Our job-shop customers want an open, single-table CNC fiber laser cutting machine for steel sheet. They have their own laser source, chiller and blower, and a screened laser area for it to stand in.

1. Cut anywhere on a 3000 x 1500 mm sheet of up to 600 kg. Sheets come by crane, or are slid in from the front by two people, at 600 to 780 mm above the floor.
2. Carry a standard 3.5 kg cutting head: 90 x 63 mm mounting face, six M5 screws in two columns 75 mm apart, rows 25 mm apart, QBH fiber. The fiber may not bend tighter than 200 mm radius where it moves, or 100 mm where it lies still.
3. Rapid moves of 70 m/min and 0.8 g lengthwise and crosswise. Repeat a position within ±0.1 mm.
4. Lift the nozzle 100 mm clear of the bare sheet supports.
5. Survive a run into either end of travel at full speed with a dead drive.
6. Fumes leave at the rear by a 200 mm hose. Scrap comes out at one side without clearing the table.
7. 380 V three-phase, 8 kW at most. All controls are on board and kept from metal dust.
8. The operator stands at the front left. Screen, keyboard and emergency stop can be pushed aside by hand, but never into the path of moving parts. Releasing the stop must not restart anything.
9. Floor space in operation 3.2 x 5.5 m; mass without sheet 3.5 t at most.
10. 120 machines a year, at a factory cost of 20,000 euros without head, source, chiller and blower.

We are a sheet-metal and machine-building shop. Our longest mill takes 2.5 m, and tooling has to pay for itself within a year's output.

## Design

**What the numbers ask for**

Three cases size the machine: a 5.9 kN sheet on the table, 0.8 g (7.85 m/s²) on two long axes, and a full-speed run into the stops. The mill limit and the cost aim decide how the guides get a true seat.

**What moves, and what drives it**

| Choice | Taken | Rejected, and why |
|---|---|---|
| Lengthwise motion | Gantry over a fixed table | Moving the sheet: 600 kg x 7.85 = 4.7 kN before the table's own mass, and over 6 m of floor |
| Lengthwise drive | Rack and pinion | A 32 mm ball screw (28 mm root), 3.3 m between bearings, whirls near 15.1 x 10⁷ x 28 / 3300² = 390 rpm; 70 m/min at 20 mm lead needs 3500 |
| Motors for the gantry | One on each side | One side only: 2.5 kN acting 948 mm off centre twists the gantry on guide blocks 533 mm apart |
| Guide seats | Milled bars levelled on a welded bed | Milling the 4555 mm bed: it does not fit our mill and would go outside |
| Beam | Aluminium extrusion | A steel tube of like outline with 6 mm walls is about a fifth heavier, and needs rail and rack pads welded on and stress relief before milling |

**A bed that need not be straight**

Each side is two 200 x 150 x 10 mm tubes joined by posts, with 150 mm square tubes across. On each upper tube lie three steel bars of 1279 mm. Each has the seats and shoulders for rail and rack milled in one holding. Set screws level them to a straightedge, 2 mm of epoxy fills the gap, and screws and dowels hold them. Six M24 feet, rated 30 kN, carry 3600 kg with a sheet: 5.9 kN each on average.

**Table, scrap and fumes**

Sixty 3 mm slats drop into three lines of slotted bars, so a burnt slat lifts out. The middle line takes about 5/8 of the sheet, or 660 N on each 40 x 40 x 4 bearer. With the slats' weight, that bends the bearer over its 1510 mm with about 60 MPa. Folded shields protect the bearers. Four ball units at the front help sheets in.

Hoppers lead into three closed chutes, each with a drawer on castors that rolls out to the right. The drawers stand only 86 mm high because they pass under bed tubes at 105 mm. A 200 mm duct runs through all three chutes to the rear.

**Force at the racks**

A 30-tooth, module 2 helical pinion moves 200 mm a turn. Behind a 5:1 reducer, a 2000 rpm motor gives 80 m/min. One N m at the motor gives 0.95 x 5 / 0.0318 = 149 N at the rack.

| Axis | Moving mass with rotors (estimate) | Needed at 0.8 g | Rated / peak |
|---|---|---|---|
| Lengthwise, two 1.5 kW motors | 320 kg | 2.5 kN | 2.15 / 6.4 kN |
| Crosswise, 1 kW | 82 kg | 0.64 kN | 0.72 / 2.1 kN |
| Upright, 400 W, 16 x 10 screw | 6 kg, without rotor | 0.11 kN with weight | 0.72 / 2.1 kN |

With the carriage at one end of the beam, the nearer lengthwise motor needs about 1.4 kN and has a 3.2 kN peak. The upright motor has a brake, because a 10 mm lead lets the head sink when power goes.

The beam carries two size 20 rails with the rack between them. Counting only its floor and roof (I = 23 x 10⁶ mm⁴), the 52 kg carriage bends it 0.04 mm at mid-span. Two hollow legs raise it 145 mm above the saddles. Each reducer sits on a slotted plate, and a jack screw sets its mesh, to 0.1 mm of tooth play at most.

**The last 25 mm**

The crosswise switches trip 5 mm beyond the work and 25 mm ahead of the buffers. That is too short to stop from 80 m/min, so the buffers must take the rest.

- Crosswise, dead drive: ½ x 82 x 1.333² = 73 J against 80 J rated. With peak thrust still on, 2134 N x 15 mm adds 32 J: 105 J against the 120 J emergency rating.
- Lengthwise: 285 J, plus 160 J from peak thrust, against two absorbers of 250 J. With the carriage at one end, the nearer one takes about 245 J.

Each crosswise absorber sits in a bracket that two 10 mm pins key to the beam. Its two M6 screws alone would slip or shear.

**Lines, dust and controls**

Three energy chains, of 265, 200 and 200 mm radius, carry fiber, cables, gas, water and oil. Pleated covers close over the rails and racks. The controls fill the bed's rear bay behind a bulkhead, which saves a separate cabinet and its floor space. Two filtered fans keep the bay above room pressure. Gas, cooling water and oil stay on the other side of the bulkhead.

**A console that cannot reach the gantry**

Screen, buttons and shelf stand on a bent tube that turns on a steel stud. A disc spring squeezes two bronze bushes, so the arm stays where it is put. Shoulders stop it at -50 and 45 degrees, and at every angle between them at least 120 mm is left to the gantry. A smaller gap can crush an arm, for which ISO 13854 asks 120 mm. So the pivot stands 132 mm outside the left panel: at 52 mm, the rear stop would leave only some 50 mm. With the front stop at 60 degrees, the screen's corner would still come within 111 mm. A sixth button resets the safety relay; releasing the stop does nothing by itself.

**How the pieces are made**

| Pieces | Material | Process, and what it asks |
|---|---|---|
| Bed, table frame | S235 tube and plate | Sawn or laser-cut, MIG welded; closed tubes need vents |
| Rail seats | S235 flat bar | Milled; short enough for the mill |
| Slats, shields | S235 sheet | Laser, bearer shields then folded; edges left as cut, since the beam burns them away |
| Covers, trays | DC01, 1.5 to 3 mm | Laser, brake or rolled corner; edges that hands meet broken 0.3 mm |
| Beam, legs | 6061-T6 | Extruded, then faced, milled and drilled |
| Saddles, carriage, upright slide | 6061-T6 plate | Milled |
| Console arm | S235 tube | One bend |
| Light covers | Acrylic, 3 mm | Laser; one bent hot |

At 120 a year, sheet covers need no dies. The beam uses some 270 m of its profile a year, which supports a die. The legs use only 35 m, so their die is the doubtful one: price it against welded legs first.

Guides, racks, reducers, servos, ball screw, chains, bellows, absorbers, head and all electrics but the breakout board are bought.

**Building and servicing it**

1. Weld the bed; level, grout and pin the seats; fit rails, racks and buffers.
2. Fit the control panels, built on a bench, then end covers and table.
3. Lower the finished gantry onto its blocks; add carriage and drives; set the mesh.
4. Fit head, side covers, bellows, chains and console.

The crosswise drive lifts out through a roof hatch. Oil goes to the guides from a timed pump.

**Check against the brief**

| Need | Verdict |
|---|---|
| 1. Work area | Met: 3025 x 1500 mm, with only 5 mm to each crosswise switch |
| 1. Sheet 600 kg; height | Bearers met, at about 60 MPa of the 235 at which S235 yields; full table to be tested. Height met: slat tips at 690 mm, balls at 714 mm |
| 2. Head and fiber | Head met: six M5 at 75 x 25 mm. Fiber open: drawn at 208 mm or more moving, 100 mm still, but loose against the inner wall it bends at 185 mm in the crosswise chain and 187 mm in the upright one, so both need shelves to hold it out |
| 3. Speed, acceleration | Met on paper: 80 m/min, and peak thrust above need on each axis; 0.8 g lengthwise exceeds the rated thrust, so motor heating is to be worked out over a cutting cycle, then tested |
| 3. Repeatability | To be tested: reducer play is 0.03 mm at the rack and tooth play 0.2 mm as drawn, or ±0.115 mm together, so the jack screws set a closer mesh: 0.1 mm of tooth play at most, or ±0.065 mm together |
| 4. Lift | Met: 112 mm at the switch |
| 5. End stops | Not shown yet: 73 of 80 J crosswise, and 245 of 250 J lengthwise under thrust, rest on estimated masses. The margins are thin, and the supplier must confirm the ratings, crosswise at 82 kg and 1.33 m/s; if weighing shows more, larger absorbers must go in |
| 6. Fumes | Spigot met; extraction to be tested. There are no zone dampers, so the blower always draws on all three chutes; if the draught is weak, dampers must be added |
| 6. Scrap | Met; the shallow drawers need frequent emptying |
| 7. Power, dust | Motors and 24 V supply are rated 4.9 kW in all. At 0.8 g and 80 m/min the long axes take (2.5 + 0.64) kN x 1.33 m/s = 4.2 kW, or 5.1 kW with the rest, before losses: met. Full peak thrust would take 11.4 kW, so the drives' torque must be capped. Dust sealing to be tested |
| 8. Console, restart | Out of the gantry's path: met, with the 120 mm that an arm needs; pushed by hand: met, 16 N m or 56 N at the post; stop circuit to be tested |
| 9. Floor space | Met: 2.88 x 4.91 m over the console's whole swing, with the scrap drawers in |
| 9. Mass | To be tested; estimate 3.0 t |
| 10. Cost, tooling | Not costed: a priced parts list, with the dies' payback, is due before release. Levelled seats, rack drives, the extruded beam and die-free covers serve it |

design.py (build123d, millimetres) builds the pieces and their assembly, and ends with product, the parts list, where each made piece names the folder of its shop programs. Its other words: bodies: what moves as one, the first standing still; joins: how the copies of a body hold; joints: a tree, each at 0 in the pose drawn; stops: copies that meet at the end of a range; couples: gears, screws, belts and cables; cables: drawn only; order: each copy with the way it comes from, and how far; show: about six seconds of the product at work; slings: cloth or cord fast to two bodies; carries: the load of its use; yearly: how many are made in a year; spec: the ratings, loads, sizes and flows of such a product; drives: what moves each axis; tools: tool points with their payload; unit: two parts of one bought reducer or screw; tolerances: datums, sizes and fits that matter, by piece. Part 1 of 6:

FILE: design.py
"""Open single-table fiber laser cutter, 3000 x 1500 mm, with a console on a swing arm.

x runs across the bed, y from the front fascia to the rear, z up from the floor. A piece that occurs once is drawn
about the origin of its link (bed, gantry, console); a piece that repeats is drawn about its own seat.
"""
import math
from dataclasses import dataclass
from itertools import product as cross

from build123d import *


UP, DOWN, LEFT, RIGHT, FRONT, REAR = (0, 0, 1), (0, 0, -1), (-1, 0, 0), (1, 0, 0), (0, -1, 0), (0, 1, 0)
SIDES = (-1, 1)
CUT = Mode.SUBTRACT

# ---------------------------------------------------------------- stock and threads
THIN, SKIN, SHEET, STRAP, PLATE, WALL = 1.52, 1.9, 3.04, 4.76, 6.35, 9.53
ACRYLIC, SEAM = 3, 2
LEAD_IN = 0.5
EDGE_BREAK, RELIEF = 0.3, 0.6  # on cut edges; between a cut edge and the bend that it runs beside
PLATE_BEND = 9 + PLATE  # outside radius
PITCH = {3: 0.5, 4: 0.7, 5: 0.8, 6: 1, 8: 1.25, 10: 1.5, 24: 3}
CLEARANCE = {3: 3.4, 4: 4.5, 5: 5.5, 6: 6.6, 8: 9, 10: 11}
COUNTERBORE = {4: 8, 5: 10, 6: 11, 8: 15, 10: 18}
CAP_HEAD = {3: (5.5, 2.5), 4: (7, 3), 5: (8.5, 4), 6: (10, 5), 8: (13, 6), 10: (16, 8)}  # ISO 4762: across, key
CLINCH_HOLE = 6.4  # self-clinching nut M5
DOWEL_D, DOWEL_L = 6, 20
DIAMOND_LAND, DIAMOND_ANGLE, DIAMOND_NECK = 1.8, 60, (5.4, 1)  # diamond pin: its two lands, the angle between the flats beside each, and the undercut below its head

GANTRY_Y = 3180
# At its lowest the nozzle is 5 under the slats' tips, so that it can touch the thinnest sheet before its limit switch opens.
# Y and X run from buffer to buffer; the 3025 x 1500 of work end 50 and 30 short of each. Between its stops the console stays 120 clear of all that the gantry carries, so that no arm is crushed.
Y_RANGE, X_RANGE, Z_RANGE, FOCUS_RANGE, SWING_RANGE = (-2775, 350), (-780, 780), (-110, 10), (-12, 12), (-50, 45)
Y_BRAKING, X_BRAKING, Z_BRAKING = 45, 25, 3  # a limit switch opens so far ahead of its buffer

# ---------------------------------------------------------------- welded bed
TRACK = 895  # side tubes, feet and Y rails lie on this line
TUBE_W, TUBE_H, TUBE_WALL, TUBE_R = 200, 150, 10, 20
BED_Y = (95, 4650)
BED_BOTTOM, BED_TOP = 105, 550
LOWER_TOP, UPPER_BOTTOM, CAP_HOLE_Z = BED_BOTTOM + TUBE_H, BED_TOP - TUBE_H, BED_TOP - TUBE_H / 2
BED_IN, BED_OUT = TRACK - TUBE_W / 2, TRACK + TUBE_W / 2
HOPPER_L, HOPPER_Z, HOPPER_RUN = 1075, (270, 530), 240
BAY_Y = [BED_Y[0] + TUBE_H + k * HOPPER_L for k in range(4)]
HOPPER_Y = [y + HOPPER_L / 2 for y in BAY_Y[:3]]
POST_Y = [BAY_Y[0] - TUBE_H / 2, BAY_Y[1], BAY_Y[2], BAY_Y[3] - 30, BED_Y[1] - TUBE_H / 2]
BULKHEAD_Y = (BAY_Y[3], 4440)
CROSS_Y = [*POST_Y[:4], BULKHEAD_Y[1] - 30]
DUCT_D, DUCT_WALL, DUCT_SPIGOT, INTAKE_D, INTAKE_PITCH = 200, 3, 50, 50, 120  # exhaust spigot for a 200 mm hose
DUCT_START, DUCT_Z = BAY_Y[0] + 30, LOWER_TOP + 10 + DUCT_D / 2
FOOT_Y, FOOT_D, FOOT_THREAD, PAD, PAD_H, FOOT_NUT_H = POST_Y[::2], 110, 24, 100, 20, 21.5
DRAWER_W, DRAWER_Z, DRAWER_PLAY, CASTOR_D, CASTOR_X, AXLE_Z = 660, (12, 86), 4, 64, 500, 32
CHUTE_Y = DRAWER_W / 2 + DRAWER_PLAY  # inside of the box that closes each pair of hoppers down to its drawer
CHUTE_X, CHUTE_BOTTOM, CHUTE_WING_Z, FLARE_X, FLARE = CHUTE_Y + BED_IN - HOPPER_L / 2, 70, (130, 230), (700, 785), 40
DRAWER_L, CHUTE_LINTEL = 2 * CHUTE_X, DRAWER_Z[1] + 5
HANDLE_X, HANDLE_W, HANDLE_Z, HANDLE_D, HANDLE_WALL, HANDLE_R = 930, 300, 56, 16, 2, 48

# ---------------------------------------------------------------- table
TABLE_X, TABLE_Z, FRAME_W, FRAME_WALL = 805, (560, 680), 50, 5
TABLE_IN = TABLE_X - FRAME_W
SLATS, SLAT_PITCH, SLAT_Z, TOOTH_PITCH, TOOTH_H = 60, 54, (620, 690), 30, 18
TABLE_Y = (133, 133 + SLATS * SLAT_PITCH)  # inside the frame
COMB_L, COMB_Z = SLATS * SLAT_PITCH / 2, (575, 660)  # slotted bars, bearers and lugs under the slats
COMB_X = (PLATE / 2 - TABLE_IN, 0, TABLE_IN - PLATE / 2)
BEARER, BEARER_WALL, BEARER_TOP, BEARER_PITCH = 40, 4, 600, COMB_L / 3
BEARER_Y = [TABLE_Y[0] + BEARER_PITCH * k for k in range(1, 6)]
LUG_X, LUG_W, LUG_SCREW_X, LUG_Y = (760, 838), 60, 822, (300, 1280, 2260, 3240)
BALL_X, BALL_Y, BALL_EARS = (-640, -235, 235, 640), TABLE_Y[0] - FRAME_W / 2, 56
DECK_Y = (TABLE_Y[1] + FRAME_W + SEAM, 4628)
DECK_RIB, DECK_RIB_WALL, DECK_RIB_Y = (50, 30), 3, (3850, 4140, 4600)
DECK_HATCH, DECK_HATCH_X, HATCH_LAP = ((-300, 300), (3545, 3790)), 460, 22  # left over the gas regulators, right over the oil pump

# ---------------------------------------------------------------- covers of the bed
HALF, LENGTH, SKIRT_Z, LEDGE_Z, TOP_Z = 1050, 4780, 115, 610, 685
CORNER_R, EDGE_R, RIM_W, RETURN_Y = 70, 3 * SKIN, 30, 210
LEDGE_X, FLANGE_X, COVER_SCREW_X = 1004, 952, 967
SEAM_X, PILLAR_X, PILLAR_TOP = -345, (-455, -374), 605
GROOVE_Y, GROOVE_Z = (160, 200), 290
BLACK_X, BLACK_Y, BLACK_R = 1015, 60, 60
BAND_Z = BED_TOP + SKIN
LIGHT_Z, LIGHT_W, LIGHT_SLOT = 166, 30, 12
SLANT, LIGHT_END, SLANT_BAND = 0.5, 4130, (4180, 4270)  # lean of the rear end of the black side, and y at the light's height
SLANT_TOP = 535
RIGHT_SEAM, LEFT_SEAM = 2170, 2450  # each long side is two butted sheets
HANGER_X, HANGER_W, HANGER_END = (-720, -520, 0, 520, 720), 60, 195
RIGHT_SCREW_Y = ((330, 1190, 2050), (2290, 3090, 3890))
LEFT_SCREW_Y = ((330, 1330, 2330), (2570, 3830, 4490))
QUARTER_SCREW_Y, TAB_W, SILL_W = (4310, 4510), 60, 54  # the sills reach the bed, which takes a push on the panels
CAP_Y, CAP_BEVEL, DOOR_Z, DOOR_POST, CHEEK_Y = 4630, 35, (235, 623), 20, 4560  # rear housing
DOOR_PULL, DOOR_PULL_X, DOOR_PULL_Z = (104, 34, 24), 450, 420

# ---------------------------------------------------------------- guides and rack drives
# Profile guides to ISO 12090: rail width, height, screw, its seat; block width, length, top, holes across, along.
GUIDE = {20: (20, 17.5, 5, 9, 44, 77.5, 30, 32, 36), 15: (15, 15, 4, 9.7, 34, 61.4, 28, 26, 26)}
RAIL_HOLE = {20: 6, 15: 4.5}  # as HGR20 and HGR15 rails are sold
RAIL_POSITION = 0.3  # zone for the tapped holes under a long rail, which are drilled in one holding with its seat
BLOCK_THREAD = {20: 6, 15: 5}  # depth of the blocks' tapped holes
RAIL_PITCH, RACK_PITCH = 60, 125
Y_RACK_L, Y_RACK_MID, Y_RACK_Z, Y_RACK_X = 3280, 2420, 575, 926
Y_RAIL_L, Y_RAIL_MID, Y_RAIL_Z = 3820, Y_RACK_MID - 1.5 * RACK_PITCH, 585  # 10 of rail are left with the buffers pressed home
SEAT_X, SEAT_L, SHOULDER_H, SHOULDER_W, RESIN_T = (-20, 50), Y_RAIL_L + 20, 3, 5, 2  # x from the rail's middle
SEAT_STEPS = {"rail": (-GUIDE[20][0] / 2, 0), "rack": (Y_RACK_X - TRACK, Y_RACK_Z - Y_RAIL_Z)}  # x of the shoulder, z of the face
SEAT_BAR_L, SEAT_BOTTOM = SEAT_L / 3, BED_TOP + RESIN_T - Y_RAIL_Z
SEAT_BARS = {"Rail seat A": -SEAT_BAR_L, "Rail seat B": 0, "Rail seat C": SEAT_BAR_L}
SEAT_SCREW_X, SEAT_PITCH, SEAT_PIN_D, SEAT_PIN_L, SEAT_PIN_GAP = 20.5, 320, 10, 40, 1120
LEVEL_X, LEVEL_D, LEVEL_L, LEVEL_GAP = (0, 41), 8, 16, 720
MODULE, TEETH, RACK, RACK_HOLE, BACKLASH = 2, 30, 24, 8, 0.1
TOOTH = 20 / 3  # transverse pitch: 200 mm for a turn of the pinion
HELIX = math.acos(math.pi * MODULE / TOOTH)
PRESSURE = math.atan(math.tan(math.radians(20)) / math.cos(HELIX))
PINION_R = TEETH * TOOTH / math.tau
MESH = RACK - MODULE + PINION_R  # from the rack's back to the drive's axis
RATIO, PINION_Z, PINION_BORE, PINION_L, PINION_HUB, PINION_RECESS, END_WASHER_T = 5, -65, 25, 41, 42, 11, 4
PINION_KEY, SHAFT_END = (8, 3), PINION_Z + PINION_RECESS + 0.5  # key 8 x 7, DIN 6885: width, height over the shaft
MOTOR_PLATE, PLATE_SLOTS, JACK_GAP, WASHER_T = (130, 190, 12), (90, 160), 8, 1.6
REDUCER_PILOT, REDUCER_PCD, REDUCER_TOP, NECK_HOLE = 80, 100, 112, 92
FLANGE, MOTOR_PILOT, MOTOR_PCD, MOTOR_SHAFT = 130, 110, 145, 22  # 130 servo flange
Y_MOTOR_L, X_MOTOR_L, PLUG_OUT, PLUG_MOUTH, PLUG_DROP = 168, 148, 82, 30, (48, 18)
STRIKER_X, STRIKER_Y, STRIKER_Z, STRIKER_DOWELS = 848, (90, 200), 566, 86
BUFFER_THREAD, BUFFER_L, BUFFER_STROKE, BUFFER_OUT, BUFFER_Z, STOP = 25, 145, 25, 45, 580, 40
SWITCH, SWITCH_HOLES, LEAD_HOLE, LEAD_HOLE_Y = (18, 36, 12), 20, 12.5, 45  # it switches as steel reaches its middle

# ---------------------------------------------------------------- gantry (y from its front)
SADDLE_X, SADDLE_Y, SADDLE_Z, TONGUE_X = (815, 1125), (-50, 570), (615, 640), 1010
Y_BLOCK_Y, Y_DRIVE_Y = (-8, 525), 440
SADDLE_OIL, OIL_HOLE_Y, OUTLET_PITCH = (855, 345), 295, 10  # oil manifold on each saddle
BEAM_X, BEAM_Y, BEAM_Z, BEAM_STEP = 1133, (25, 265), (785, 955), (10, 831)
BEAM_MID = sum(BEAM_Y) / 2
LEG_X, LEG_W, LEG_L, LEG_BOLTS, LEG_PORT, LEG_DOWELS = 926, 208, 220, (172, 184), 13, 196  # bolts and dowels
X_RAIL_L, X_RAIL_GAP, X_RAIL_Z, X_BLOCK_X = 1840, 160, 970, 70  # rails and rack under the bellows
X_RAIL_EDGE = BEAM_MID - (X_RAIL_GAP + GUIDE[20][0]) / 2
X_RACK_L, X_RACK_Y, X_RACK_Z = 1640, 100, 960
END_X, END_CAP_L, END_CAP_TOP = 1031, 300, 1055
SHROUD_X, SHROUD_L, SHROUD_Z, SHROUD_BEVEL, SHROUD_FOOT_Y, SHROUD_SCREW_X = 1160, 580, (660, 862), 16, (80, 320, 530), 1110
DAMPER_X, DAMPER_Y, DAMPER_Z, DAMPER_L, DAMPER_THREAD, DAMPER_NECK = (925, 1000), 10, 1008, 145, 20, 30
DAMPER_TIP, DAMPER_BUTTON, DAMPER_STROKE, DAMPER_NUT = 882, (16, 12), 15, (24, 8)  # button and nut: across, high
DAMPER_DROP, DAMPER_SCREW_GAP, DAMPER_PIN_GAP = 70, 18, 52  # a bracket's screws and pins stand in one row under the buffer
DAMPER_PIN_D, DAMPER_PIN_L, DAMPER_PIN_IN = 10, 40, 15  # the pins reach so far into the beam and take the blow
CAM_X, CAM_Z, CAM_L = 394, 846, 80
X_TRAY_X, X_TRAY_Y, X_TRAY_TOP, X_BRACKET_X, BRACKET_W = 840, (338, 520), 950, (-700, 0, 700), 130  # behind the beam
DUCT_ARM_X, DUCT_ARM_Y, DUCT_ARM_Z, ARM_BRACKET_X = (-1295, -925), (350, 550), (953, 1015), -960  # the arm ends clear of the carriage with the left buffer pressed home

# ---------------------------------------------------------------- carriage and Z slide (y from the gantry's front)
CARRIAGE_Y, CARRIAGE_Z = (-10, 380), (1000, 1025)
NOTCH_X, NOTCH_Y = DAMPER_TIP - X_RANGE[1], (DAMPER_Y - 16, DAMPER_Y + 16)  # each X buffer passes behind the housing's cheek and meets the floor of a notch in the plate
HOUSING_X, HOUSING_Y, HOUSING_Z, HOUSING_KNEE = 120, (-170, 540), (775, 1297), (NOTCH_Y[0], 1030)
HOUSING_HATCH = ((-85, 85), (1075, 1255))  # behind the X drive, the plugs and the fiber's loop
MOTOR_HATCH = ((-97, 97), (77, 231))  # in the roof: the X drive is set, and lifted out, through it
HOUSING_R, HOOD_LIP = 14, (5, 18)
HOOD_Y, HOOD_Z, HOOD_BEVEL = (-195, -14), (826, 1411), 12
Z_BASE_X, Z_BASE_Y, Z_BASE_Z, Z_CHANNEL = 92, (-45, CARRIAGE_Y[0]), (784, 1104), (33, -27)  # the slide and its drive inside the hood
Z_RAIL_L, Z_RAIL_X, Z_RAIL_MID, Z_BLOCK_Z = 318, 50, 944, (940.5, 1050)
SCREW_Y, SCREW_LEAD, NUT_D, NUT_PCD, NUT_SEAT_Z = -50, 10, 28, 38, (975, 1015)  # ball screw 16 x 10, DIN 69051
Z_PLATE_Y, Z_PLATE_X, Z_FOOT_H, Z_HEAD_H, BEARING_W, SPIGOT_H, CLAMP_GAP = -83, 75, 18, 25, 8, 2, 0.3
FOOT_BEARING_D, TOP_BEARING_D, PRESS = 26, 28, 0.02  # a 6000 bearing, pressed in, in which the screw slides, and a pair of 7001 bearings, clamped
Z_DOWEL, FLOAT = (62, -24), 0.3
CIRCLIP_Z = Z_BASE_Z[0] - BEARING_W - FLOAT - 1  # DIN 471, 10 x 1
Z_HEAD_TOP = Z_BASE_Z[1] + Z_HEAD_H
FIXED_BEARING_Z = Z_HEAD_TOP - SPIGOT_H - 2 * BEARING_W
Z_FLANGE, Z_PILOT, Z_PCD, Z_MOTOR_Z, Z_MOTOR_L = 60, 50, 70, 1194, 137  # 60 servo flange
COUPLING_Z, SET_SCREW_Z = (1146, 1181), (1152, 1174)
GUSSET_X, GUSSET_T = 70, 12
RAM_X, RAM_Y, RAM_Z, Z_BUFFER = 70, (-85, -73), (904, 1084), (60, -76)
TIP_Z, OPTIC_Y = 795, RAM_Y[0] - 60
HEAD_HOLES = [(x, 120.5 + 25 * k) for x in (-37.5, 37.5) for k in range(3)]  # 90 x 63 head mount
LENS_Z = (140, 170)

# ---------------------------------------------------------------- chains: width, height, radius of the centre line
Y_CHAIN, X_CHAIN, Z_CHAIN = (120, 50, 265), (100, 40, 200), (74, 36, 200)
CHAIN_WALL, CHAIN_EAR, CHAIN_FLANGE = 1.5, 10, 3
TRAY_X, TRAY_Y, TRAY_Z, TRAY_SCREW_Z = (-1298, -1126), (1400, 4650), (428, 478), 505
TRAY_L = (TRAY_Y[1] - TRAY_Y[0] - SEAM) / 2
TRAY_BRACKET_Y, TRAY_BRACKET_W = (1750, 2750, 3300, 4300), 100
BOSS_D, BOSS_L = 20, HALF - SKIN - BED_OUT
Y_CHAIN_X, Y_CHAIN_Z, Y_ANCHOR, Y_BEND, ANCHOR_TOP = sum(TRAY_X) / 2, TRAY_Z[0] + SKIN + Y_CHAIN[1] / 2, 1570, 3925, 545
X_CHAIN_Y, X_CHAIN_Z, X_ANCHOR, X_BEND = 410, 860, -80, 355
X_CHAIN_END = -45  # inside the housing, so that each run is longer than half the travel with a buffer pressed home
X_TRAY_Z, CHAIN_TOP = X_CHAIN_Z - X_CHAIN[1] / 2 - SKIN, X_CHAIN_Z + 2 * X_CHAIN[2]
Z_CHAIN_Y, Z_BEND = -110, 1386
Z_CHAIN_REAR = Z_CHAIN_Y + 2 * Z_CHAIN[2]
FEED_Y = (1412, 1528)  # where the lines leave the bed for the Y chain
FIBER_HOLE, FIBER_Z, FIBER_LANE, FIBER_R = 50, 500, 5, 100  # the fiber comes in at the Y chain's anchor, through a hole that passes its plug
Y_BELLOWS_X, Y_BELLOWS_W, Y_BELLOWS_Z, Y_BELLOWS_END, BELLOWS_HOLES, BELLOWS_TAB = 904, 186, (572, 634), (140, 4595), 110, 20
X_BELLOWS_W, X_BELLOWS_Z, X_BELLOWS_END = 236, (957, 1035), 1095
Y_PLEAT, X_PLEAT = 29, 26  # width of cloth from ridge to valley; the 60 folds in front close to 183, and have 190 with the buffers pressed home

# ---------------------------------------------------------------- console (x and y from its post)
PIVOT, POST_X, ARM_D, ARM_WALL, ARM_R, ARM_Z = (-1182, 430), -1470, 57, 4, 130, 108
HUB, HUB_Z, STUD_D, STUD_SPIGOT, BUSH_D, BUSH_FLANGE, STOP_CORNER, PIVOT_CAP_H = 70, (68, 148), 30, 28, 36, 3, 24, 8  # stud and bushes
PIVOT_PLATE_T, DISC_H, CAP_PIN_D, CAP_PIN_L, CAP_PIN_R = 20, 1.7, 4, 16, 10  # the disc spring is 2.2 high when free, and presses with 2.7 kN
PIVOT_PLATE_TOP = HUB_Z[0] - BUSH_FLANGE
ARM_HOLE, ARM_HOLE_D, POST_HEAD_W, POST_HEAD_Z, POST_HEAD_END, POST_HEAD_WALL = 32, 25, 80, (795, 855), 34, 3
DESK_W, DESK_Y, DESK_Z = 320, (-96, -40), (790, 859)
BUTTON_X, STOP_BUTTON_X, BUTTON_Z = [-136 + 43 * k for k in range(6)], 127, 825
BUTTON_DEPTH, STOP_BUTTON_DEPTH = 32, 46  # behind the face, with their contacts
MONITOR_W, MONITOR_Y, MONITOR_Z, MONITOR_PLUG_X, MONITOR_HUMP, VESA = 363, (-110, -85), (863, 1086), -28, 150, 75  # VESA 75
SHELF_X, SHELF_Y, SHELF_Z, NECK_X = (-205, 165), -228, 765, (-110, 80)
RUNNER, RUNNER_X, RUNNER_Y = (20, 112, 12), (-50, 80), -166

# ---------------------------------------------------------------- panels in the rear bay
PANEL_X, PANEL_W, PANEL_Z, PANEL_SHELF, PANEL_T = 450, 660, (130, 660), 230, STRAP
PANEL_FACE = BULKHEAD_Y[1] + WALL + BOSS_L + PANEL_T
FLOOR_Y, FLOOR_Z = (CROSS_Y[4] + TUBE_H / 2, 4741), (PANEL_Z[0] - STRAP, PANEL_Z[0])
LEAD_WAY, GROMMET_D = (80, 620), 25  # where the leads of the valves and the pump leave the cabinet
WIRE_DUCT_Z, WIRE_DUCT_L, WIRE_SLOT = (500, 225), 600, 20
BOARD, BOARD_HOLES, BOARD_AT, STANDOFF_L = (290, 160, 1.6), ((-138, -50, 50, 138), (-73, 0, 73)), (-140, 370), 12
BOARD_PLUGS = {"supply": (120, 62), "drive 1": (-20, 60), "drive 2": (20, 60), "drive 3": (60, 60), "focus": (100, 46), "encoders": (0, 42), "computer": (-40, 4),
               "front switch": (-120, 64), "rear switch": (-100, 64), "left switch": (-80, 64), "sensor box": (-60, 64), "height": (-120, -64), "chiller": (-100, -64), "laser": (-20, -64),
               "pressure": (20, -64), "oxygen": (60, -64), "nitrogen": (80, -64), "oil": (100, -64), "stop": (120, -62)}
FAN_X, FAN_Y, FAN_D, FAN_HOLES, GLAND_HOLE, INLET_THREAD = -100, 100, 114, 105, 20.5, 25
LOOM_X, LOOM_Y, LOOM_Z, LANE, LAYER = -1022, 4700, 295, 13, 8
LOOM_HOOK_Y, CONSOLE_LINES_Y = [950 + 660 * k for k in range(6)], PIVOT[1] + 80
FIBER_X = Y_CHAIN_X + LANE * (FIBER_LANE - 3.5)
COIL_D, COIL_L = 20, 24

HERE = Location()
GANTRY = Pos(0, GANTRY_Y, 0)
CONSOLE = Pos(POST_X, PIVOT[1], 0)
POWER_PANEL, CONTROL_PANEL = Pos(-PANEL_X, PANEL_FACE, 0), Pos(PANEL_X, PANEL_FACE, 0)
GAS_PANEL = Pos(0, BULKHEAD_Y[0] - BULKHEAD_Y[1], 0) * POWER_PANEL
PANELS = (POWER_PANEL, CONTROL_PANEL, GAS_PANEL)
OIL_WALL = Pos(PANEL_X, BULKHEAD_Y[0] + WALL, 0)  # on the other side of the duct from the oxygen
# Panel, width, height, depth, and places (x, z) of each bought unit.
UNITS = {
    "Main breaker": (POWER_PANEL, 72, 80, 75, [(-260, 590)]),
    "Mains filter": (POWER_PANEL, 70, 100, 70, [(-160, 590)]),
    "Contactor": (POWER_PANEL, 56, 80, 90, [(-80, 590)]),
    "Safety relay": (POWER_PANEL, 50, 100, 115, [(0, 590)]),
    "Control breaker": (POWER_PANEL, 36, 80, 75, [(90, 590)]),
    "Drive breaker": (POWER_PANEL, 54, 80, 75, [(140, 590)]),
    "Power supply": (POWER_PANEL, 86, 125, 129, [(220, 403)]),
    "Terminal strip": (POWER_PANEL, 130, 50, 68, [(240, 590)]),
    "Servo drive": (POWER_PANEL, 85, 170, 150, [(-220, 370), (-100, 370), (20, 370)]),
    "Z servo drive": (POWER_PANEL, 55, 170, 150, [(120, 370)]),
    "Computer": (CONTROL_PANEL, 260, 100, 110, [(-100, 590)]),
    "Focus driver": (CONTROL_PANEL, 80, 100, 60, [(160, 590)]),
    "Height controller": (CONTROL_PANEL, 120, 170, 55, [(160, 370)]),
    "Gas regulator": (GAS_PANEL, 50, 130, 60, [(-240, 250), (-140, 250)]),
    "Gas valve": (GAS_PANEL, 45, 70, 60, [(-240, 420), (-140, 420)]),
    "Proportional valve": (GAS_PANEL, 60, 100, 60, [(0, 420)]),
    "Shuttle valve": (GAS_PANEL, 40, 50, 60, [(0, LOOM_Z + LANE)]),
    "Oil pump": (OIL_WALL, 150, 220, 130, [(0, 480)]),
}
MAIN_SWITCH, KNOB_D, KNOB_SHAFT, KNOB_ROOT = UNITS["Main breaker"][4][0], 38, 8, 30
# Mains enters by the rear skirt; the source's interlock, its control line and the chiller's flow contact by the cabinet's floor. Gas and water enter the gas panel's shelf, outside the cabinet.
MAINS_INLET = (-730, LENGTH, 209)
EARTH_LUG_T, EARTH_LUG_L = 1, 22  # the earth wire's ring lug; its lock washer is as thick
POWER_GLANDS = [(245, 100)]
CONTROL_GLANDS = [(-220, 100), (20, 100)]
GAS_GLANDS = [(x, 30) for x, _ in UNITS["Gas regulator"][4]]
WATER_GLANDS = [(x, 200) for x in (150, 210)]

# ---------------------------------------------------------------- places of the repeated units
TURN = {-1: Rot(0, 0, 180), 1: HERE}
ACROSS = Rot(0, 0, 90)
Y_RAILS = [Pos(s * TRACK, Y_RAIL_MID, Y_RAIL_Z) * TURN[s] for s in SIDES]
Y_RACKS = [Pos(s * Y_RACK_X, Y_RACK_MID, Y_RACK_Z) * TURN[s] for s in SIDES]
Y_BLOCKS = [GANTRY * Pos(s * TRACK, y, Y_RAIL_Z) for s in SIDES for y in Y_BLOCK_Y]
X_RAILS = [GANTRY * Pos(0, BEAM_MID + s * X_RAIL_GAP / 2, X_RAIL_Z) * ACROSS for s in SIDES]
X_RACK = GANTRY * Pos(0, X_RACK_Y, X_RACK_Z) * ACROSS
X_BLOCKS = [rail * Pos(0, s * X_BLOCK_X, 0) for rail in X_RAILS for s in SIDES]
Z_RAILS = [GANTRY * Pos(s * Z_RAIL_X, Z_BASE_Y[0], Z_RAIL_MID) * Rot(90, 0, 0) for s in SIDES]
Z_BLOCKS = [rail * Pos(0, z - Z_RAIL_MID, 0) for rail in Z_RAILS for z in Z_BLOCK_Z]
LEGS = [GANTRY * Pos(s * LEG_X, BEAM_MID, SADDLE_Z[1]) for s in SIDES]
Y_DRIVES = [GANTRY * Pos(s * (Y_RACK_X + MESH), Y_DRIVE_Y, SADDLE_Z[1]) * TURN[s] for s in SIDES]
X_DRIVE = GANTRY * Pos(0, X_RACK_Y + MESH, CARRIAGE_Z[1]) * ACROSS
DRIVES = {"left": ("gantry", Y_DRIVES[0]), "right": ("gantry", Y_DRIVES[1]), "cross": ("carriage", X_DRIVE)}
Y_MOTORS = [drive * Pos(0, 0, REDUCER_TOP) * TURN[s] for s, drive in zip(SIDES, Y_DRIVES)]
X_MOTOR = X_DRIVE * Pos(0, 0, REDUCER_TOP) * TURN[-1]
Z_AXIS = GANTRY * Pos(0, SCREW_Y, 0)
HEAD = GANTRY * Pos(0, OPTIC_Y, TIP_Z)
BOARD_PLACE = CONTROL_PANEL * Plane((BOARD_AT[0], STANDOFF_L - PANEL_T, BOARD_AT[1]), x_dir=LEFT, z_dir=REAR).location
Y_ENDS = [GANTRY_Y + y + travel for y, travel in zip(STRIKER_Y, Y_RANGE)]
Y_STOPS = [Pos(s * STRIKER_X, y + e * BUFFER_OUT, BUFFER_Z) * TURN[-e] for s in SIDES for e, y in zip(SIDES, Y_ENDS)]
Z_BUFFERS = [GANTRY * Pos(s * Z_BUFFER[0], Z_BUFFER[1], z) * Rot(turn, 0, 0) for z, turn in zip(Z_BASE_Z, (0, 180)) for s in SIDES]
DAMPER_BRACKETS = [GANTRY * Pos(s * sum(DAMPER_X) / 2, BEAM_Y[0], DAMPER_Z) for s in SIDES]
DAMPER_PINS = [bracket * Pos(x, DAMPER_PIN_IN, -DAMPER_DROP) * Rot(90, 0, 0) for bracket in DAMPER_BRACKETS for x in (-DAMPER_PIN_GAP / 2, DAMPER_PIN_GAP / 2)]
STRIKERS = [GANTRY * Pos(s * STRIKER_X, sum(STRIKER_Y) / 2, STRIKER_Z) for s in SIDES]
BEAM_BRACKETS = [*[GANTRY * Pos(x, BEAM_Y[1], X_TRAY_Z) for x in X_BRACKET_X], GANTRY * Pos(ARM_BRACKET_X, BEAM_Y[1], DUCT_ARM_Z[0])]
TRAY_BRACKETS = [Pos(-HALF, y, TRAY_Z[0]) for y in TRAY_BRACKET_Y]
# Both limit switches are on the right; the rear one and its twin on the left home the two motors, which squares the gantry.
Y_SWITCHES = [Pos(s * STRIKER_X, Y_ENDS[e > 0] - e * Y_BRAKING, BED_TOP) * TURN[-e] for s, e in ((1, -1), (1, 1), (-1, 1))]
LEAD_HOLES = [switch * Pos(0, LEAD_HOLE_Y, 0) for switch in Y_SWITCHES]
# The X limit switches look down on the rack and switch as they pass its ends; the Z switches see the guide blocks' steel.
X_SWITCHES = [GANTRY * Pos(s * (X_RACK_L / 2 - X_RANGE[1] + X_BRAKING), X_RACK_Y + 15, CARRIAGE_Z[0]) * Rot(0, 180, 0) for s in SIDES]
HOME_SWITCH = GANTRY * Pos(76, Z_BASE_Y[1], CAM_Z) * Rot(90, 180, 0)
Z_SWITCH_Z = [z + e * (GUIDE[15][8] / 2 + 7 - Z_BRAKING) + travel for e, z, travel in zip(SIDES, Z_BLOCK_Z, Z_RANGE)]
Z_SWITCHES = [GANTRY * Pos(-78, Z_BASE_Y[0], z) * Rot(90, 0, 0) for z in Z_SWITCH_Z]
BOXES = [GANTRY * Pos(x, 345, CARRIAGE_Z[1]) for x in (40, -55)]  # sensor box, oil manifold
SADDLE_MANIFOLDS = [GANTRY * Pos(s * SADDLE_OIL[0], SADDLE_OIL[1], SADDLE_Z[1]) for s in SIDES]
DECK_HATCHES = [Pos(s * DECK_HATCH_X, 0, 0) for s in SIDES]
RUNNERS = [CONSOLE * Pos(x, RUNNER_Y, SHELF_Z - STRAP) for x in RUNNER_X]
FLOOR_GLANDS = [panel * Pos(x, y, FLOOR_Z[0]) for panel, spots in ((POWER_PANEL, POWER_GLANDS), (CONTROL_PANEL, CONTROL_GLANDS)) for x, y in spots]


# ================================================================ screw patterns
def pair(gap):
    return (-gap / 2, gap / 2)


def row(length, pitch, edge=15):
    """Evenly spaced places, centred on a length."""
    count = int((length - 2 * edge) // pitch) + 1
    return [(k - (count - 1) / 2) * pitch for k in range(count)]


def grid(xs, ys, zs):
    """All points that the given values or lists of values make."""
    return list(cross(*[v if isinstance(v, (list, tuple)) else [v] for v in (xs, ys, zs)]))


def circle4(pcd, z):
    return grid(pair(pcd / math.sqrt(2)), pair(pcd / math.sqrt(2)), z)


def around(middle, gap):
    return (middle - gap / 2, middle + gap / 2)


def widened(spans, by):
    return [(low - by, high + by) for low, high in spans]


# Screws and nuts on the gantry, the console and the drawers are set with medium threadlocker.
PATTERNS = []


@dataclass(eq=False)
class Screws:
    """Screws of one size: where their heads bear, the way they come from, and each (body, place) that has this pattern."""

    size: int
    length: int
    seats: list
    way: tuple
    on: list
    kind: str = "Screw"

    def __post_init__(self):
        self.piece = f"{self.kind} M{self.size}x{self.length}"
        self.spots = [Plane(seat, z_dir=self.way).location for seat in self.seats]
        PATTERNS.append(self)

    def places(self, seen_from=None):
        if seen_from is None:
            return self.spots
        return [seen_from.inverse() * place * spot for _, place in self.on for spot in self.spots]


def on(body, *places):
    return [(body, place) for place in places]


ON_BED, ON_GANTRY, ON_CARRIAGE, ON_RAM, ON_CONSOLE = on("bed", HERE), on("gantry", GANTRY), on("carriage", GANTRY), on("ram", GANTRY), on("console", CONSOLE)
ON_DRIVES = list(DRIVES.values())
BUTTON = "Button screw"

SEAT_SCREWS = Screws(8, 40, grid(SEAT_SCREW_X, row(SEAT_L, SEAT_PITCH), -9), UP, on("bed", *Y_RAILS))
SEAT_PINS = grid(SEAT_SCREW_X, [y for middle in SEAT_BARS.values() for y in around(middle, SEAT_PIN_GAP)], BED_TOP - TUBE_WALL - Y_RAIL_Z)
LEVEL_SCREWS = [tip for middle in SEAT_BARS.values() for tip in grid(LEVEL_X, around(middle, LEVEL_GAP), BED_TOP - Y_RAIL_Z)]
Y_RAIL_SCREWS = Screws(5, 20, grid(0, row(Y_RAIL_L, RAIL_PITCH), GUIDE[20][3]), UP, on("bed", *Y_RAILS))
Y_RACK_SCREWS = Screws(6, 30, grid(RACK_HOLE, row(Y_RACK_L, RACK_PITCH, 40), RACK - 7), UP, on("bed", *Y_RACKS))
SWITCH_SCREWS = Screws(3, 16, grid(0, pair(SWITCH_HOLES), 9), UP, on("bed", *Y_SWITCHES) + on("carriage", *X_SWITCHES, HOME_SWITCH, *Z_SWITCHES))
LUG_SCREWS = Screws(8, 20, grid(pair(2 * LUG_SCREW_X), LUG_Y, TABLE_Z[0]), UP, ON_BED)
BALL_SCREWS = Screws(5, 10, grid([x + e for x in BALL_X for e in pair(BALL_EARS)], BALL_Y, TABLE_Z[1] + 2), UP, ON_BED, BUTTON)
DECK_SCREWS = Screws(5, 10, grid(pair(2 * (TABLE_X + 19)), (3600, 4080, 4560), BED_TOP + SHEET), UP, ON_BED, BUTTON)
FRONT_SCREWS = Screws(6, 20, grid(HANGER_X, POST_Y[0], BAND_Z + SKIN + 2 * STRAP), UP, ON_BED)
FRONT_SILL_SCREWS = Screws(6, 12, grid(HANGER_X[2:], POST_Y[0], BED_BOTTOM - SKIN), DOWN, ON_BED)
STAY_SCREWS = Screws(6, 16, grid(HANGER_X[:2], POST_Y[0], BED_BOTTOM - SKIN - STRAP), DOWN, ON_BED)
DECK_HATCH_SCREWS = Screws(5, 10, grid(*widened(DECK_HATCH, HATCH_LAP / 2), TABLE_Z[1] + SHEET), UP, on("bed", *DECK_HATCHES), BUTTON)
BAND_SCREWS = Screws(6, 12, grid(COVER_SCREW_X, sum(RIGHT_SCREW_Y, ()), BAND_Z + SKIN), UP, ON_BED)
SILL_SCREWS = Screws(6, 12, grid(COVER_SCREW_X, sum(RIGHT_SCREW_Y, ()), BED_BOTTOM - SKIN), DOWN, ON_BED)
GUARD_SCREWS = Screws(6, 12, grid(-COVER_SCREW_X, sum(LEFT_SCREW_Y, ()), BAND_Z), UP, ON_BED)
SIDE_TABS = [Pos(COVER_SCREW_X, y, BED_TOP) for y in QUARTER_SCREW_Y]
TAB_SCREWS = Screws(6, 12, [(0, 0, SHEET)], UP, on("bed", *SIDE_TABS))
CHEEK_SCREWS = Screws(6, 12, grid(BED_OUT + STRAP, CHEEK_Y + 45, (180, 475)), RIGHT, ON_BED)
LEFT_CHEEK_SCREWS = Screws(6, 12, [(-x, y, z) for x, y, z in CHEEK_SCREWS.seats], LEFT, ON_BED)
DOOR_SCREWS = Screws(5, 10, grid(pair(2 * BED_OUT - DOOR_POST), LENGTH, around(sum(DOOR_Z) / 2, 300)), REAR, ON_BED, BUTTON)
DOOR_EARTH_SCREW = Screws(5, 10, [(-300, LENGTH, 480)], REAR, ON_BED, BUTTON)
TRAY_SCREWS = Screws(6, 20, grid(-PLATE, pair(TRAY_BRACKET_W - 40), TRAY_SCREW_Z - TRAY_Z[0]), LEFT, on("bed", *TRAY_BRACKETS))
PANEL_SCREWS = Screws(6, 12, grid(pair(PANEL_W - 30), 0, (290, 460)), REAR, on("bed", *PANELS))
UNIT_SCREWS = {name: Screws(4, 8, grid(0, 3, pair(h + 14)), REAR, on("bed", *[panel * Pos(x, 0, z) for x, z in spots])) for name, (panel, _, h, _, spots) in UNITS.items()}
EARTH_SCREW = Screws(5, 12, [(-300, 2 * EARTH_LUG_T, 320)], REAR, on("bed", POWER_PANEL))
WIRE_DUCTS = [panel * Pos(0, 0, z) for panel in PANELS[:2] for z in WIRE_DUCT_Z]
WIRE_DUCT_SCREWS = Screws(4, 8, grid(pair(WIRE_DUCT_L - 20), 2, 0), REAR, on("bed", *WIRE_DUCTS))
FANS = [panel * Pos(FAN_X, FAN_Y, FLOOR_Z[1]) for panel in PANELS[:2]]
FAN_SCREWS = Screws(4, 30, grid(pair(FAN_HOLES), pair(FAN_HOLES), 25), UP, on("bed", *FANS))
BOARD_SCREWS = Screws(3, 8, grid(*BOARD_HOLES, BOARD[2]), UP, on("bed", BOARD_PLACE))
Y_BELLOWS_HOLES = [s * x for s in SIDES for x in around(Y_BELLOWS_X, BELLOWS_HOLES)]
BED_BELLOWS_SCREWS = Screws(5, 10, grid(Y_BELLOWS_HOLES, [y + e * BELLOWS_TAB / 2 for e, y in zip(SIDES, Y_BELLOWS_END)], BED_TOP + THIN), UP, ON_BED, BUTTON)
Y_CHAIN_EARS = around(Y_CHAIN_X, Y_CHAIN[0] + 2 * CHAIN_EAR)
Y_ANCHOR_SCREWS = Screws(5, 10, grid(Y_CHAIN_EARS, Y_ANCHOR + CHAIN_FLANGE, Y_CHAIN_Z), REAR, ON_BED, BUTTON)
PIVOT_SCREW = Screws(10, 25, [(0, 0, HUB_Z[1] + BUSH_FLANGE + PIVOT_CAP_H + DISC_H)], UP, on("bed", Pos(*PIVOT)))
STOP_SCREW = Screws(10, 25, [(-STOP_CORNER, -STOP_CORNER, HUB_Z[0])], DOWN, on("console", Pos(*PIVOT)))

BLOCK_SCREWS = Screws(5, 20, grid(pair(GUIDE[20][7]), pair(GUIDE[20][8]), GUIDE[20][6] + 15), UP, on("gantry", *Y_BLOCKS) + on("carriage", *X_BLOCKS))
LEG_SCREWS = Screws(10, 180, grid(pair(LEG_BOLTS[0]), pair(LEG_BOLTS[1]), -14), DOWN, on("gantry", *LEGS))
STRIKER_SCREWS = Screws(10, 50, grid(0, pair(44), 20), DOWN, on("gantry", *STRIKERS))
X_RAIL_SCREWS = Screws(5, 20, grid(0, row(X_RAIL_L, RAIL_PITCH), GUIDE[20][3]), UP, on("gantry", *X_RAILS))
X_RACK_SCREWS = Screws(6, 30, grid(RACK_HOLE, row(X_RACK_L, RACK_PITCH, 40), RACK - 7), UP, on("gantry", X_RACK))
DAMPER_SCREWS = Screws(6, 30, grid(pair(DAMPER_SCREW_GAP), -18, -DAMPER_DROP), FRONT, on("gantry", *DAMPER_BRACKETS))
CAM_SCREWS = Screws(4, 20, grid(around(CAM_X, 40), BEAM_Y[0] - 12, CAM_Z), FRONT, ON_GANTRY)
BEAM_BRACKET_SCREWS = Screws(6, 16, grid(pair(BRACKET_W - 40), PLATE, -32), REAR, on("gantry", *BEAM_BRACKETS))
LID_SCREWS = Screws(5, 10, grid(*widened((DUCT_ARM_X, DUCT_ARM_Y), -13), DUCT_ARM_Z[1] + THIN), UP, ON_GANTRY, BUTTON)
END_CAP_SCREWS = [Screws(5, 10, grid(s * (BEAM_X + THIN), around(BEAM_MID, 216), BEAM_Z[1] - 14), (s, 0, 0), ON_GANTRY, BUTTON) for s in SIDES]
SHROUD_FEET = [GANTRY * Pos(s * SHROUD_SCREW_X, y, SADDLE_Z[1]) * TURN[s] for s in SIDES for y in SHROUD_FOOT_Y]
SHROUD_SCREWS = Screws(6, 30, [(0, 0, -18)], DOWN, on("gantry", *SHROUD_FEET))
SADDLE_BELLOWS_SCREWS = Screws(5, 10, grid(Y_BELLOWS_HOLES, [y - e * BELLOWS_TAB / 2 for e, y in zip(SIDES, SADDLE_Y)], SADDLE_Z[1] + THIN), UP, ON_GANTRY, BUTTON)
BEAM_BELLOWS_SCREWS = Screws(5, 10, grid(pair(2 * X_BELLOWS_END + BELLOWS_TAB), around(BEAM_MID, X_RAIL_GAP), X_RAIL_Z + THIN), UP, ON_GANTRY, BUTTON)
Y_CHAIN_SCREWS = Screws(5, 10, grid(Y_CHAIN_EARS, DUCT_ARM_Y[1] + CHAIN_FLANGE, Y_CHAIN_Z + 2 * Y_CHAIN[2]), REAR, ON_GANTRY, BUTTON)
X_CHAIN_EARS = around(X_CHAIN_Y, X_CHAIN[0] + 2 * CHAIN_EAR)
X_ANCHOR_SCREWS = Screws(5, 10, grid(X_ANCHOR + CHAIN_FLANGE, X_CHAIN_EARS, X_CHAIN_Z), RIGHT, ON_GANTRY, BUTTON)

REDUCER_SCREWS = Screws(6, 16, circle4(REDUCER_PCD, 6.5), DOWN, ON_DRIVES)
MOTOR_SCREWS = Screws(8, 25, circle4(MOTOR_PCD, REDUCER_TOP + 12), UP, ON_DRIVES)
PINION_SCREW = Screws(8, 20, [(0, 0, PINION_Z + PINION_RECESS - END_WASHER_T)], DOWN, [(f"{name} pinion", place) for name, (_, place) in DRIVES.items()])
PLATE_SCREWS = Screws(8, 25, grid(pair(PLATE_SLOTS[0]), pair(PLATE_SLOTS[1]), MOTOR_PLATE[2] + WASHER_T), UP, ON_DRIVES)
JACK_X = (MOTOR_PLATE[0] / 2 + JACK_GAP, MOTOR_PLATE[0] / 2 + JACK_GAP + 16)
JACK_BLOCK_SCREWS = Screws(6, 30, grid(sum(JACK_X) / 2, pair(32), 16), UP, ON_DRIVES)
JACK_SCREW = Screws(6, 30, [(MOTOR_PLATE[0] / 2 + 30, 0, 7)], RIGHT, ON_DRIVES)

Z_BASE_SCREWS = Screws(8, 25, grid((-78, -18, 18, 78), Z_BASE_Y[1] - 8, sum(CARRIAGE_Z) / 2), FRONT, ON_CARRIAGE)
GUSSETS = [GANTRY * Pos(s * GUSSET_X, Z_BASE_Y[1], CARRIAGE_Z[1]) for s in SIDES]
GUSSET_FRONT_SCREWS = Screws(5, 40, grid(0, -29, (28, 63)), FRONT, on("carriage", *GUSSETS))
GUSSET_FOOT_SCREWS = Screws(5, 25, grid(0, (40, 72), -16), DOWN, on("carriage", *GUSSETS))
Z_RAIL_SCREWS = Screws(4, 20, grid(0, row(Z_RAIL_L, RAIL_PITCH), GUIDE[15][3]), UP, on("carriage", *Z_RAILS))
Z_FOOT_SCREWS = Screws(6, 30, grid(pair(2 * Z_RAIL_X), -24, Z_BASE_Z[0] - Z_FOOT_H + 7), DOWN, ON_CARRIAGE)
Z_HEAD_SCREWS = Screws(6, 30, grid(pair(2 * Z_RAIL_X), -22, Z_HEAD_TOP - 7), UP, ON_CARRIAGE)
Z_MOTOR_SCREWS = Screws(5, 80, circle4(Z_PCD, Z_MOTOR_Z + 6), UP, on("carriage", Z_AXIS))
BOX_SCREWS = Screws(4, 30, grid(pair(50), 0, 22), UP, on("carriage", *BOXES) + on("gantry", *SADDLE_MANIFOLDS))
HOOD_SCREWS = [Screws(5, 10, grid(s * (Z_BASE_X + THIN), -28, (890, 960)), (s, 0, 0), ON_CARRIAGE, BUTTON) for s in SIDES]
HOUSING_SCREWS = [Screws(5, 10, grid(s * HOUSING_X, (-28, 300, 360), sum(CARRIAGE_Z) / 2), (s, 0, 0), ON_CARRIAGE, BUTTON) for s in SIDES]
CARRIAGE_BELLOWS_SCREWS = Screws(5, 10, grid(pair(2 * HOUSING_X - BELLOWS_TAB), around(BEAM_MID, X_RAIL_GAP), CARRIAGE_Z[1] + THIN), UP, ON_CARRIAGE, BUTTON)
HOUSING_HATCH_SCREWS = Screws(5, 10, [(x, HOUSING_Y[1] + THIN, z) for x, z in cross(*widened(HOUSING_HATCH, HATCH_LAP / 2))], REAR, ON_CARRIAGE, BUTTON)
MOTOR_HATCH_SCREWS = Screws(5, 10, grid(*widened(MOTOR_HATCH, HATCH_LAP / 2), HOUSING_Z[1] + THIN), UP, ON_CARRIAGE, BUTTON)
X_CHAIN_SCREWS = Screws(5, 10, grid(X_CHAIN_END + CHAIN_FLANGE, X_CHAIN_EARS, CHAIN_TOP), RIGHT, ON_CARRIAGE, BUTTON)
Z_CHAIN_EARS = pair(Z_CHAIN[0] + 2 * CHAIN_EAR)
Z_ANCHOR_SCREWS = Screws(5, 10, grid(Z_CHAIN_EARS, Z_CHAIN_REAR, HOUSING_Z[1] + CHAIN_FLANGE), UP, ON_CARRIAGE, BUTTON)

RAM_SCREWS = Screws(4, 10, grid(pair(GUIDE[15][7]), pair(GUIDE[15][8]), GUIDE[15][6] + 5.8), UP, on("ram", *Z_BLOCKS))
NUT_SCREWS = Screws(5, 20, circle4(NUT_PCD, NUT_SEAT_Z[1] + 10), UP, on("ram", Z_AXIS))
NUT_SEAT_SCREWS = Screws(5, 16, grid(pair(46), RAM_Y[0] + 6, around(sum(NUT_SEAT_Z) / 2, 20)), FRONT, ON_RAM)
HEAD_SCREWS = Screws(5, 16, [(x, 55, z) for x, z in HEAD_HOLES], FRONT, on("ram", HEAD))
AMPLIFIER_SCREWS = Screws(3, 25, grid(-52, 0, (155, 190)), LEFT, on("ram", HEAD))
MAST_SCREWS = Screws(5, 12, grid(pair(40), RAM_Y[0] - SHEET, (1035, 1068)), FRONT, ON_RAM)
Z_CHAIN_SCREWS = Screws(5, 10, grid(Z_CHAIN_EARS, Z_CHAIN_Y, HOUSING_Z[1] + CHAIN_FLANGE), UP, ON_RAM, BUTTON)

DESK_SCREWS = [Screws(5, 10, [(s * DESK_W / 2, DESK_Y[1] - 13, BUTTON_Z)], (s, 0, 0), ON_CONSOLE, BUTTON) for s in SIDES]
MONITOR_SCREWS = Screws(4, 10, grid(pair(VESA), DESK_Y[1] + STRAP, around(sum(MONITOR_Z) / 2, VESA)), REAR, ON_CONSOLE)
RUNNER_SCREWS = Screws(4, 12, grid(0, pair(80), -7.5), DOWN, on("console", *RUNNERS))

# ================================================================ features
def box(xs, ys, zs, mode=Mode.ADD):
    """A block between two values on each axis."""
    with Locations((sum(xs) / 2, sum(ys) / 2, sum(zs) / 2)):
        Box(*[abs(b - a) for a, b in (xs, ys, zs)], mode=mode)


def rods(points, way, d, length, mode=Mode.ADD):
    """Cylinders that start at the points and run along way."""
    with Locations(*[Plane(point, z_dir=way) for point in points]):
        Cylinder(d / 2, length, align=(Align.CENTER, Align.CENTER, Align.MIN), mode=mode)


def corner(before, at, after, radius):
    """Start, middle and end of the arc that rounds a corner."""
    a, b = (before - at).normalized(), (after - at).normalized()
    half = math.acos(a.dot(b)) / 2
    return at + a * (radius / math.tan(half)), at + (a + b).normalized() * (radius / math.sin(half) - radius), at + b * (radius / math.tan(half))


def outline(points):
    """A sketch through corners (u, v) or (u, v, radius)."""
    spots = [Vector(p[0], p[1]) for p in points]
    turns = [corner(spots[k - 1], spots[k], spots[(k + 1) % len(spots)], p[2]) if len(p) > 2 else (spots[k],) for k, p in enumerate(points)]
    edges = []
    for turn, following in zip(turns, turns[1:] + turns[:1]):
        if len(turn) == 3:
            edges.append(Edge.make_three_point_arc(*turn))
        if (following[0] - turn[-1]).length > 1e-6:
            edges.append(Edge.make_line(turn[-1], following[0]))
    return Face(Wire(edges))


def rectangle(us, vs, radius=0):
    return [(u, v, radius) if radius else (u, v) for u, v in ((us[0], vs[0]), (us[1], vs[0]), (us[1], vs[1]), (us[0], vs[1]))]


def prism(axis, span, *outlines, mode=Mode.ADD):
    """Extrudes outlines over a span of an axis. Their corners are (y, z) for x, (x, z) for y and (x, y) for z."""
    plane, way = {"x": (Plane.YZ, RIGHT), "y": (Plane.XZ, REAR), "z": (Plane.XY, UP)}[axis]
    extrude([Pos(Vector(way) * min(span)) * (plane * outline(points)) for points in outlines], amount=max(span) - min(span), dir=way, mode=mode)


def fold(axis, span, t, line):
    """Sheet of thickness t, lying on the left of a line and bent at its corners: inside radius t, or a third number as the outside radius."""
    spots = [Vector(p[0], p[1]) for p in line]
    normals = [Vector(a.Y - b.Y, b.X - a.X).normalized() for a, b in zip(spots, spots[1:])]
    near, far = [], []
    for k, (point, spot) in enumerate(zip(line, spots)):
        a, b = normals[max(k - 1, 0)], normals[min(k, len(normals) - 1)]
        other = spot + (a + b) * (t / (1 + a.dot(b)))
        outside = point[2] if len(point) > 2 else 2 * t
        radii = [(), ()] if a is b else [(outside,), (outside - t,)][:: 1 if a.cross(b).Z > 0 else -1]
        near.append((spot.X, spot.Y, *radii[0]))
        far.append((other.X, other.Y, *radii[1]))
    prism(axis, span, near + far[::-1])


def brushed(cover, t=SKIN):
    """Sheet that hands meet, with its cut edges broken on both sides; round holes, which screws and glands fill, are drawn square"""
    with BuildPart() as finished:
        add(cover)
        across = {edge for edge in finished.edges() if math.isclose(edge.length, t, abs_tol=1e-4)}
        cut_faces = [face for face in finished.faces() if len(across.intersection(face.edges())) > 1]
        chamfer([edge for face in cut_faces for edge in face.edges() if edge not in across], EDGE_BREAK)
    return finished.part


def turned(profile, at=HERE, mode=Mode.ADD):
    """Revolves (radius, z) corners about the z axis of a place."""
    revolve(at * (Plane.XZ * outline(profile)), Axis.Z.located(at), mode=mode)


def stepped(z, *steps, bore=0):
    """The profile of a shaft that starts at z; each step is (diameter, the z where it ends)."""
    profile = [(bore / 2, z)]
    for d, end in steps:
        profile += [(d / 2, profile[-1][1]), (d / 2, end)]
    return profile + [(bore / 2, profile[-1][1])]


def seat(d, top, depth):
    """The profile of a bore that is entered from above, with its lead-in."""
    return [(0, top), (d / 2 + LEAD_IN, top), (d / 2, top - LEAD_IN), (d / 2, top - depth), (0, top - depth)]


def hexagon(flats):
    return [(flats / math.sqrt(3) * math.cos(k * math.pi / 3), flats / math.sqrt(3) * math.sin(k * math.pi / 3)) for k in range(6)]


def octagon(w, h, bevel):
    quarter = [(w / 2, h / 2 - bevel), (w / 2 - bevel, h / 2)]
    half = quarter + [(-x, y) for x, y in quarter[::-1]]
    return half + [(-x, -y) for x, y in half]


def hollow(axis, span, us, vs, wall):
    """Rectangular tube with corners of twice its wall."""
    prism(axis, span, rectangle(us, vs, 2 * wall))
    prism(axis, span, rectangle((us[0] + wall, us[1] - wall), (vs[0] + wall, vs[1] - wall), wall), mode=CUT)


def drill(places, d, depth, end=Align.MAX):
    with Locations(*places):
        Cylinder(d / 2, depth, align=(Align.CENTER, Align.CENTER, end), mode=CUT)


def clear(screws, seen_from=None, sunk=0, d=None):
    """Clearance holes for a pattern, with counterbores that reach sunk above the heads' seats."""
    drill(screws.places(seen_from), d or CLEARANCE[screws.size], screws.length)
    if sunk:
        drill(screws.places(seen_from), COUNTERBORE[screws.size], sunk, Align.MIN)


def tap(screws, seen_from=None, through=0):
    """Tapped holes for a pattern: two pitches past the tips and drilled three more, or running so far past the tips that they go through."""
    pitch = PITCH[screws.size]
    drill(screws.places(seen_from), screws.size, screws.length + (through or 2 * pitch))
    if not through:
        drill(screws.places(seen_from), round(screws.size - pitch + 0.01, 1), screws.length + 5 * pitch)


def slanted(y, z):
    """The point at height z on the slanted line that crosses the light at y."""
    return (y - SLANT * (z - LIGHT_Z), z)


def light_slots(start, end):
    count = round((end - start) / 200)
    step = (end - start) / count
    return [rectangle((start + k * step + 6, start + (k + 1) * step - 6), around(LIGHT_Z, LIGHT_SLOT), 3) for k in range(count)]


def slant_strip(width, zs):
    return [slanted(LIGHT_END + e * width / 2, z) for e, z in ((-1, zs[0]), (1, zs[0]), (1, zs[1]), (-1, zs[1]))]


# ================================================================ bed
def make_upper_side_tube(side):
    with BuildPart() as tube:
        hollow("y", BED_Y, around(side * TRACK, TUBE_W), (UPPER_BOTTOM, BED_TOP), TUBE_WALL)
        for screws in (SEAT_SCREWS, LUG_SCREWS, DECK_SCREWS, BED_BELLOWS_SCREWS, GUARD_SCREWS, TAB_SCREWS, BAND_SCREWS, SWITCH_SCREWS, CHEEK_SCREWS, LEFT_CHEEK_SCREWS):
            tap(screws, HERE, through=TUBE_WALL)
        drill(LEAD_HOLES, LEAD_HOLE, 2 * TUBE_WALL)  # the switches' leads run inside the tube
        drill([rail * Pos(pin) for rail in Y_RAILS for pin in SEAT_PINS], SEAT_PIN_D, SEAT_PIN_L, Align.MIN)
    return tube.part


def make_lower_side_tube(side):
    with BuildPart() as tube:
        hollow("y", BED_Y, around(side * TRACK, TUBE_W), (BED_BOTTOM, LOWER_TOP), TUBE_WALL)
        rods(grid(side * TRACK, FOOT_Y, BED_BOTTOM), UP, FOOT_THREAD + 1, 2 * TUBE_WALL, CUT)
        rods(grid(side * TRACK, POST_Y, LOWER_TOP), DOWN, 12.5, 2 * TUBE_WALL, CUT)  # vents of the posts
        for screws in (SILL_SCREWS, CHEEK_SCREWS, LEFT_CHEEK_SCREWS):
            tap(screws, HERE, through=TUBE_WALL)
    return tube.part


def make_cross_tube():
    with BuildPart() as tube:
        hollow("x", pair(2 * BED_IN), pair(TUBE_H), (0, TUBE_H), TUBE_WALL)
        rods([(200, 0, 0)], UP, 6.8, 2 * TUBE_WALL, CUT)  # vent
    return tube.part


def make_front_tube():
    with BuildPart() as tube:
        hollow("x", pair(2 * BED_IN), pair(TUBE_H), (-TUBE_H, 0), TUBE_WALL)
        tap(FRONT_SCREWS, Pos(0, POST_Y[0], BED_TOP), through=TUBE_WALL)
    return tube.part


def make_post():
    with BuildPart() as post:
        hollow("z", (0, UPPER_BOTTOM - LOWER_TOP), pair(TUBE_H), pair(TUBE_H), TUBE_WALL)
    return post.part


def make_tube_cap():
    """Closes a side tube's end toward the cabinet; the hole vents it and passes the switches' leads."""
    with BuildPart() as cap:
        prism("y", (-SHEET, 0), rectangle(*widened((pair(TUBE_W), pair(TUBE_H)), -TUBE_WALL - 0.2), TUBE_R - TUBE_WALL))
        rods([(STRIKER_X - TRACK, 0, 0)], FRONT, LEAD_HOLE, SHEET, CUT)
    return cap.part


def make_bulkhead(rear):
    """Shuts the bed from the cross tube up to the deck, which rests on it. The front one ends the cutting space; the rear one is the cabinet's wall."""
    ear, top = BED_OUT - 0.5 if rear else TRACK - TUBE_H / 2 - 0.5, TABLE_X - SHEET - 1
    half = [(ear, LOWER_TOP), (ear, UPPER_BOTTOM), (BED_IN, UPPER_BOTTOM, TUBE_R), (BED_IN, BED_TOP - 10), (top, BED_TOP + 1), (top, TABLE_Z[1] - SHEET, 5)]
    with BuildPart() as plate:
        prism("y", (0, WALL), half + [(-x, *rest) for x, *rest in half[::-1]])
        rods([(0, 0, DUCT_Z)], REAR, DUCT_D + 0.3, WALL, CUT)
        if rear:
            rods([(LEAD_WAY[0], 0, LEAD_WAY[1])], REAR, GROMMET_D, WALL, CUT)
        else:
            tap(UNIT_SCREWS["Oil pump"], Pos(0, BULKHEAD_Y[0], 0), through=WALL)
    return plate.part


def seat_holes():
    clear(SEAT_SCREWS, sunk=9)
    rods(SEAT_PINS, UP, SEAT_PIN_D, 2 * SEAT_PIN_L, CUT)
    rods(LEVEL_SCREWS, UP, LEVEL_D, Y_RAIL_Z - BED_TOP, CUT)


# The welded bed is too large for the mill, so each side has three milled bars, set to one straightedge on levelling screws, grouted, screwed down and dowelled
def make_rail_seat(name):
    """Rail and rack each lie against a shoulder of this one bar."""
    (inner, outer), (edge, _), (step, low) = SEAT_X, *SEAT_STEPS.values()
    with BuildPart() as bar:
        prism("y", around(SEAT_BARS[name], SEAT_BAR_L - 1), [(inner, SEAT_BOTTOM), (outer, SEAT_BOTTOM), (outer, low), (step, low), (step, 0), (edge, 0), (edge, SHOULDER_H), (inner, SHOULDER_H)])
        tap(Y_RAIL_SCREWS)
        for rail in Y_RAILS:  # drilled for either side of the bed
            tap(Y_RACK_SCREWS, rail)
        seat_holes()
    return bar.part


def make_seat_resin():
    with BuildPart() as layer:
        box(SEAT_X, pair(SEAT_L), (SEAT_BOTTOM - RESIN_T, SEAT_BOTTOM))
        seat_holes()
    return layer.part


def make_foot_pad():
    with BuildPart() as pad:
        box(pair(PAD), pair(PAD), (-PAD_H, 0))
        Hole(FOOT_THREAD / 2)
    return pad.part


def make_stop_block():
    with BuildPart() as block:
        box(pair(STOP), (-STOP, 0), (BED_TOP - BUFFER_Z, STOP / 2))
        rods([(0, 0, 0)], FRONT, BUFFER_THREAD, STOP, CUT)
    return block.part
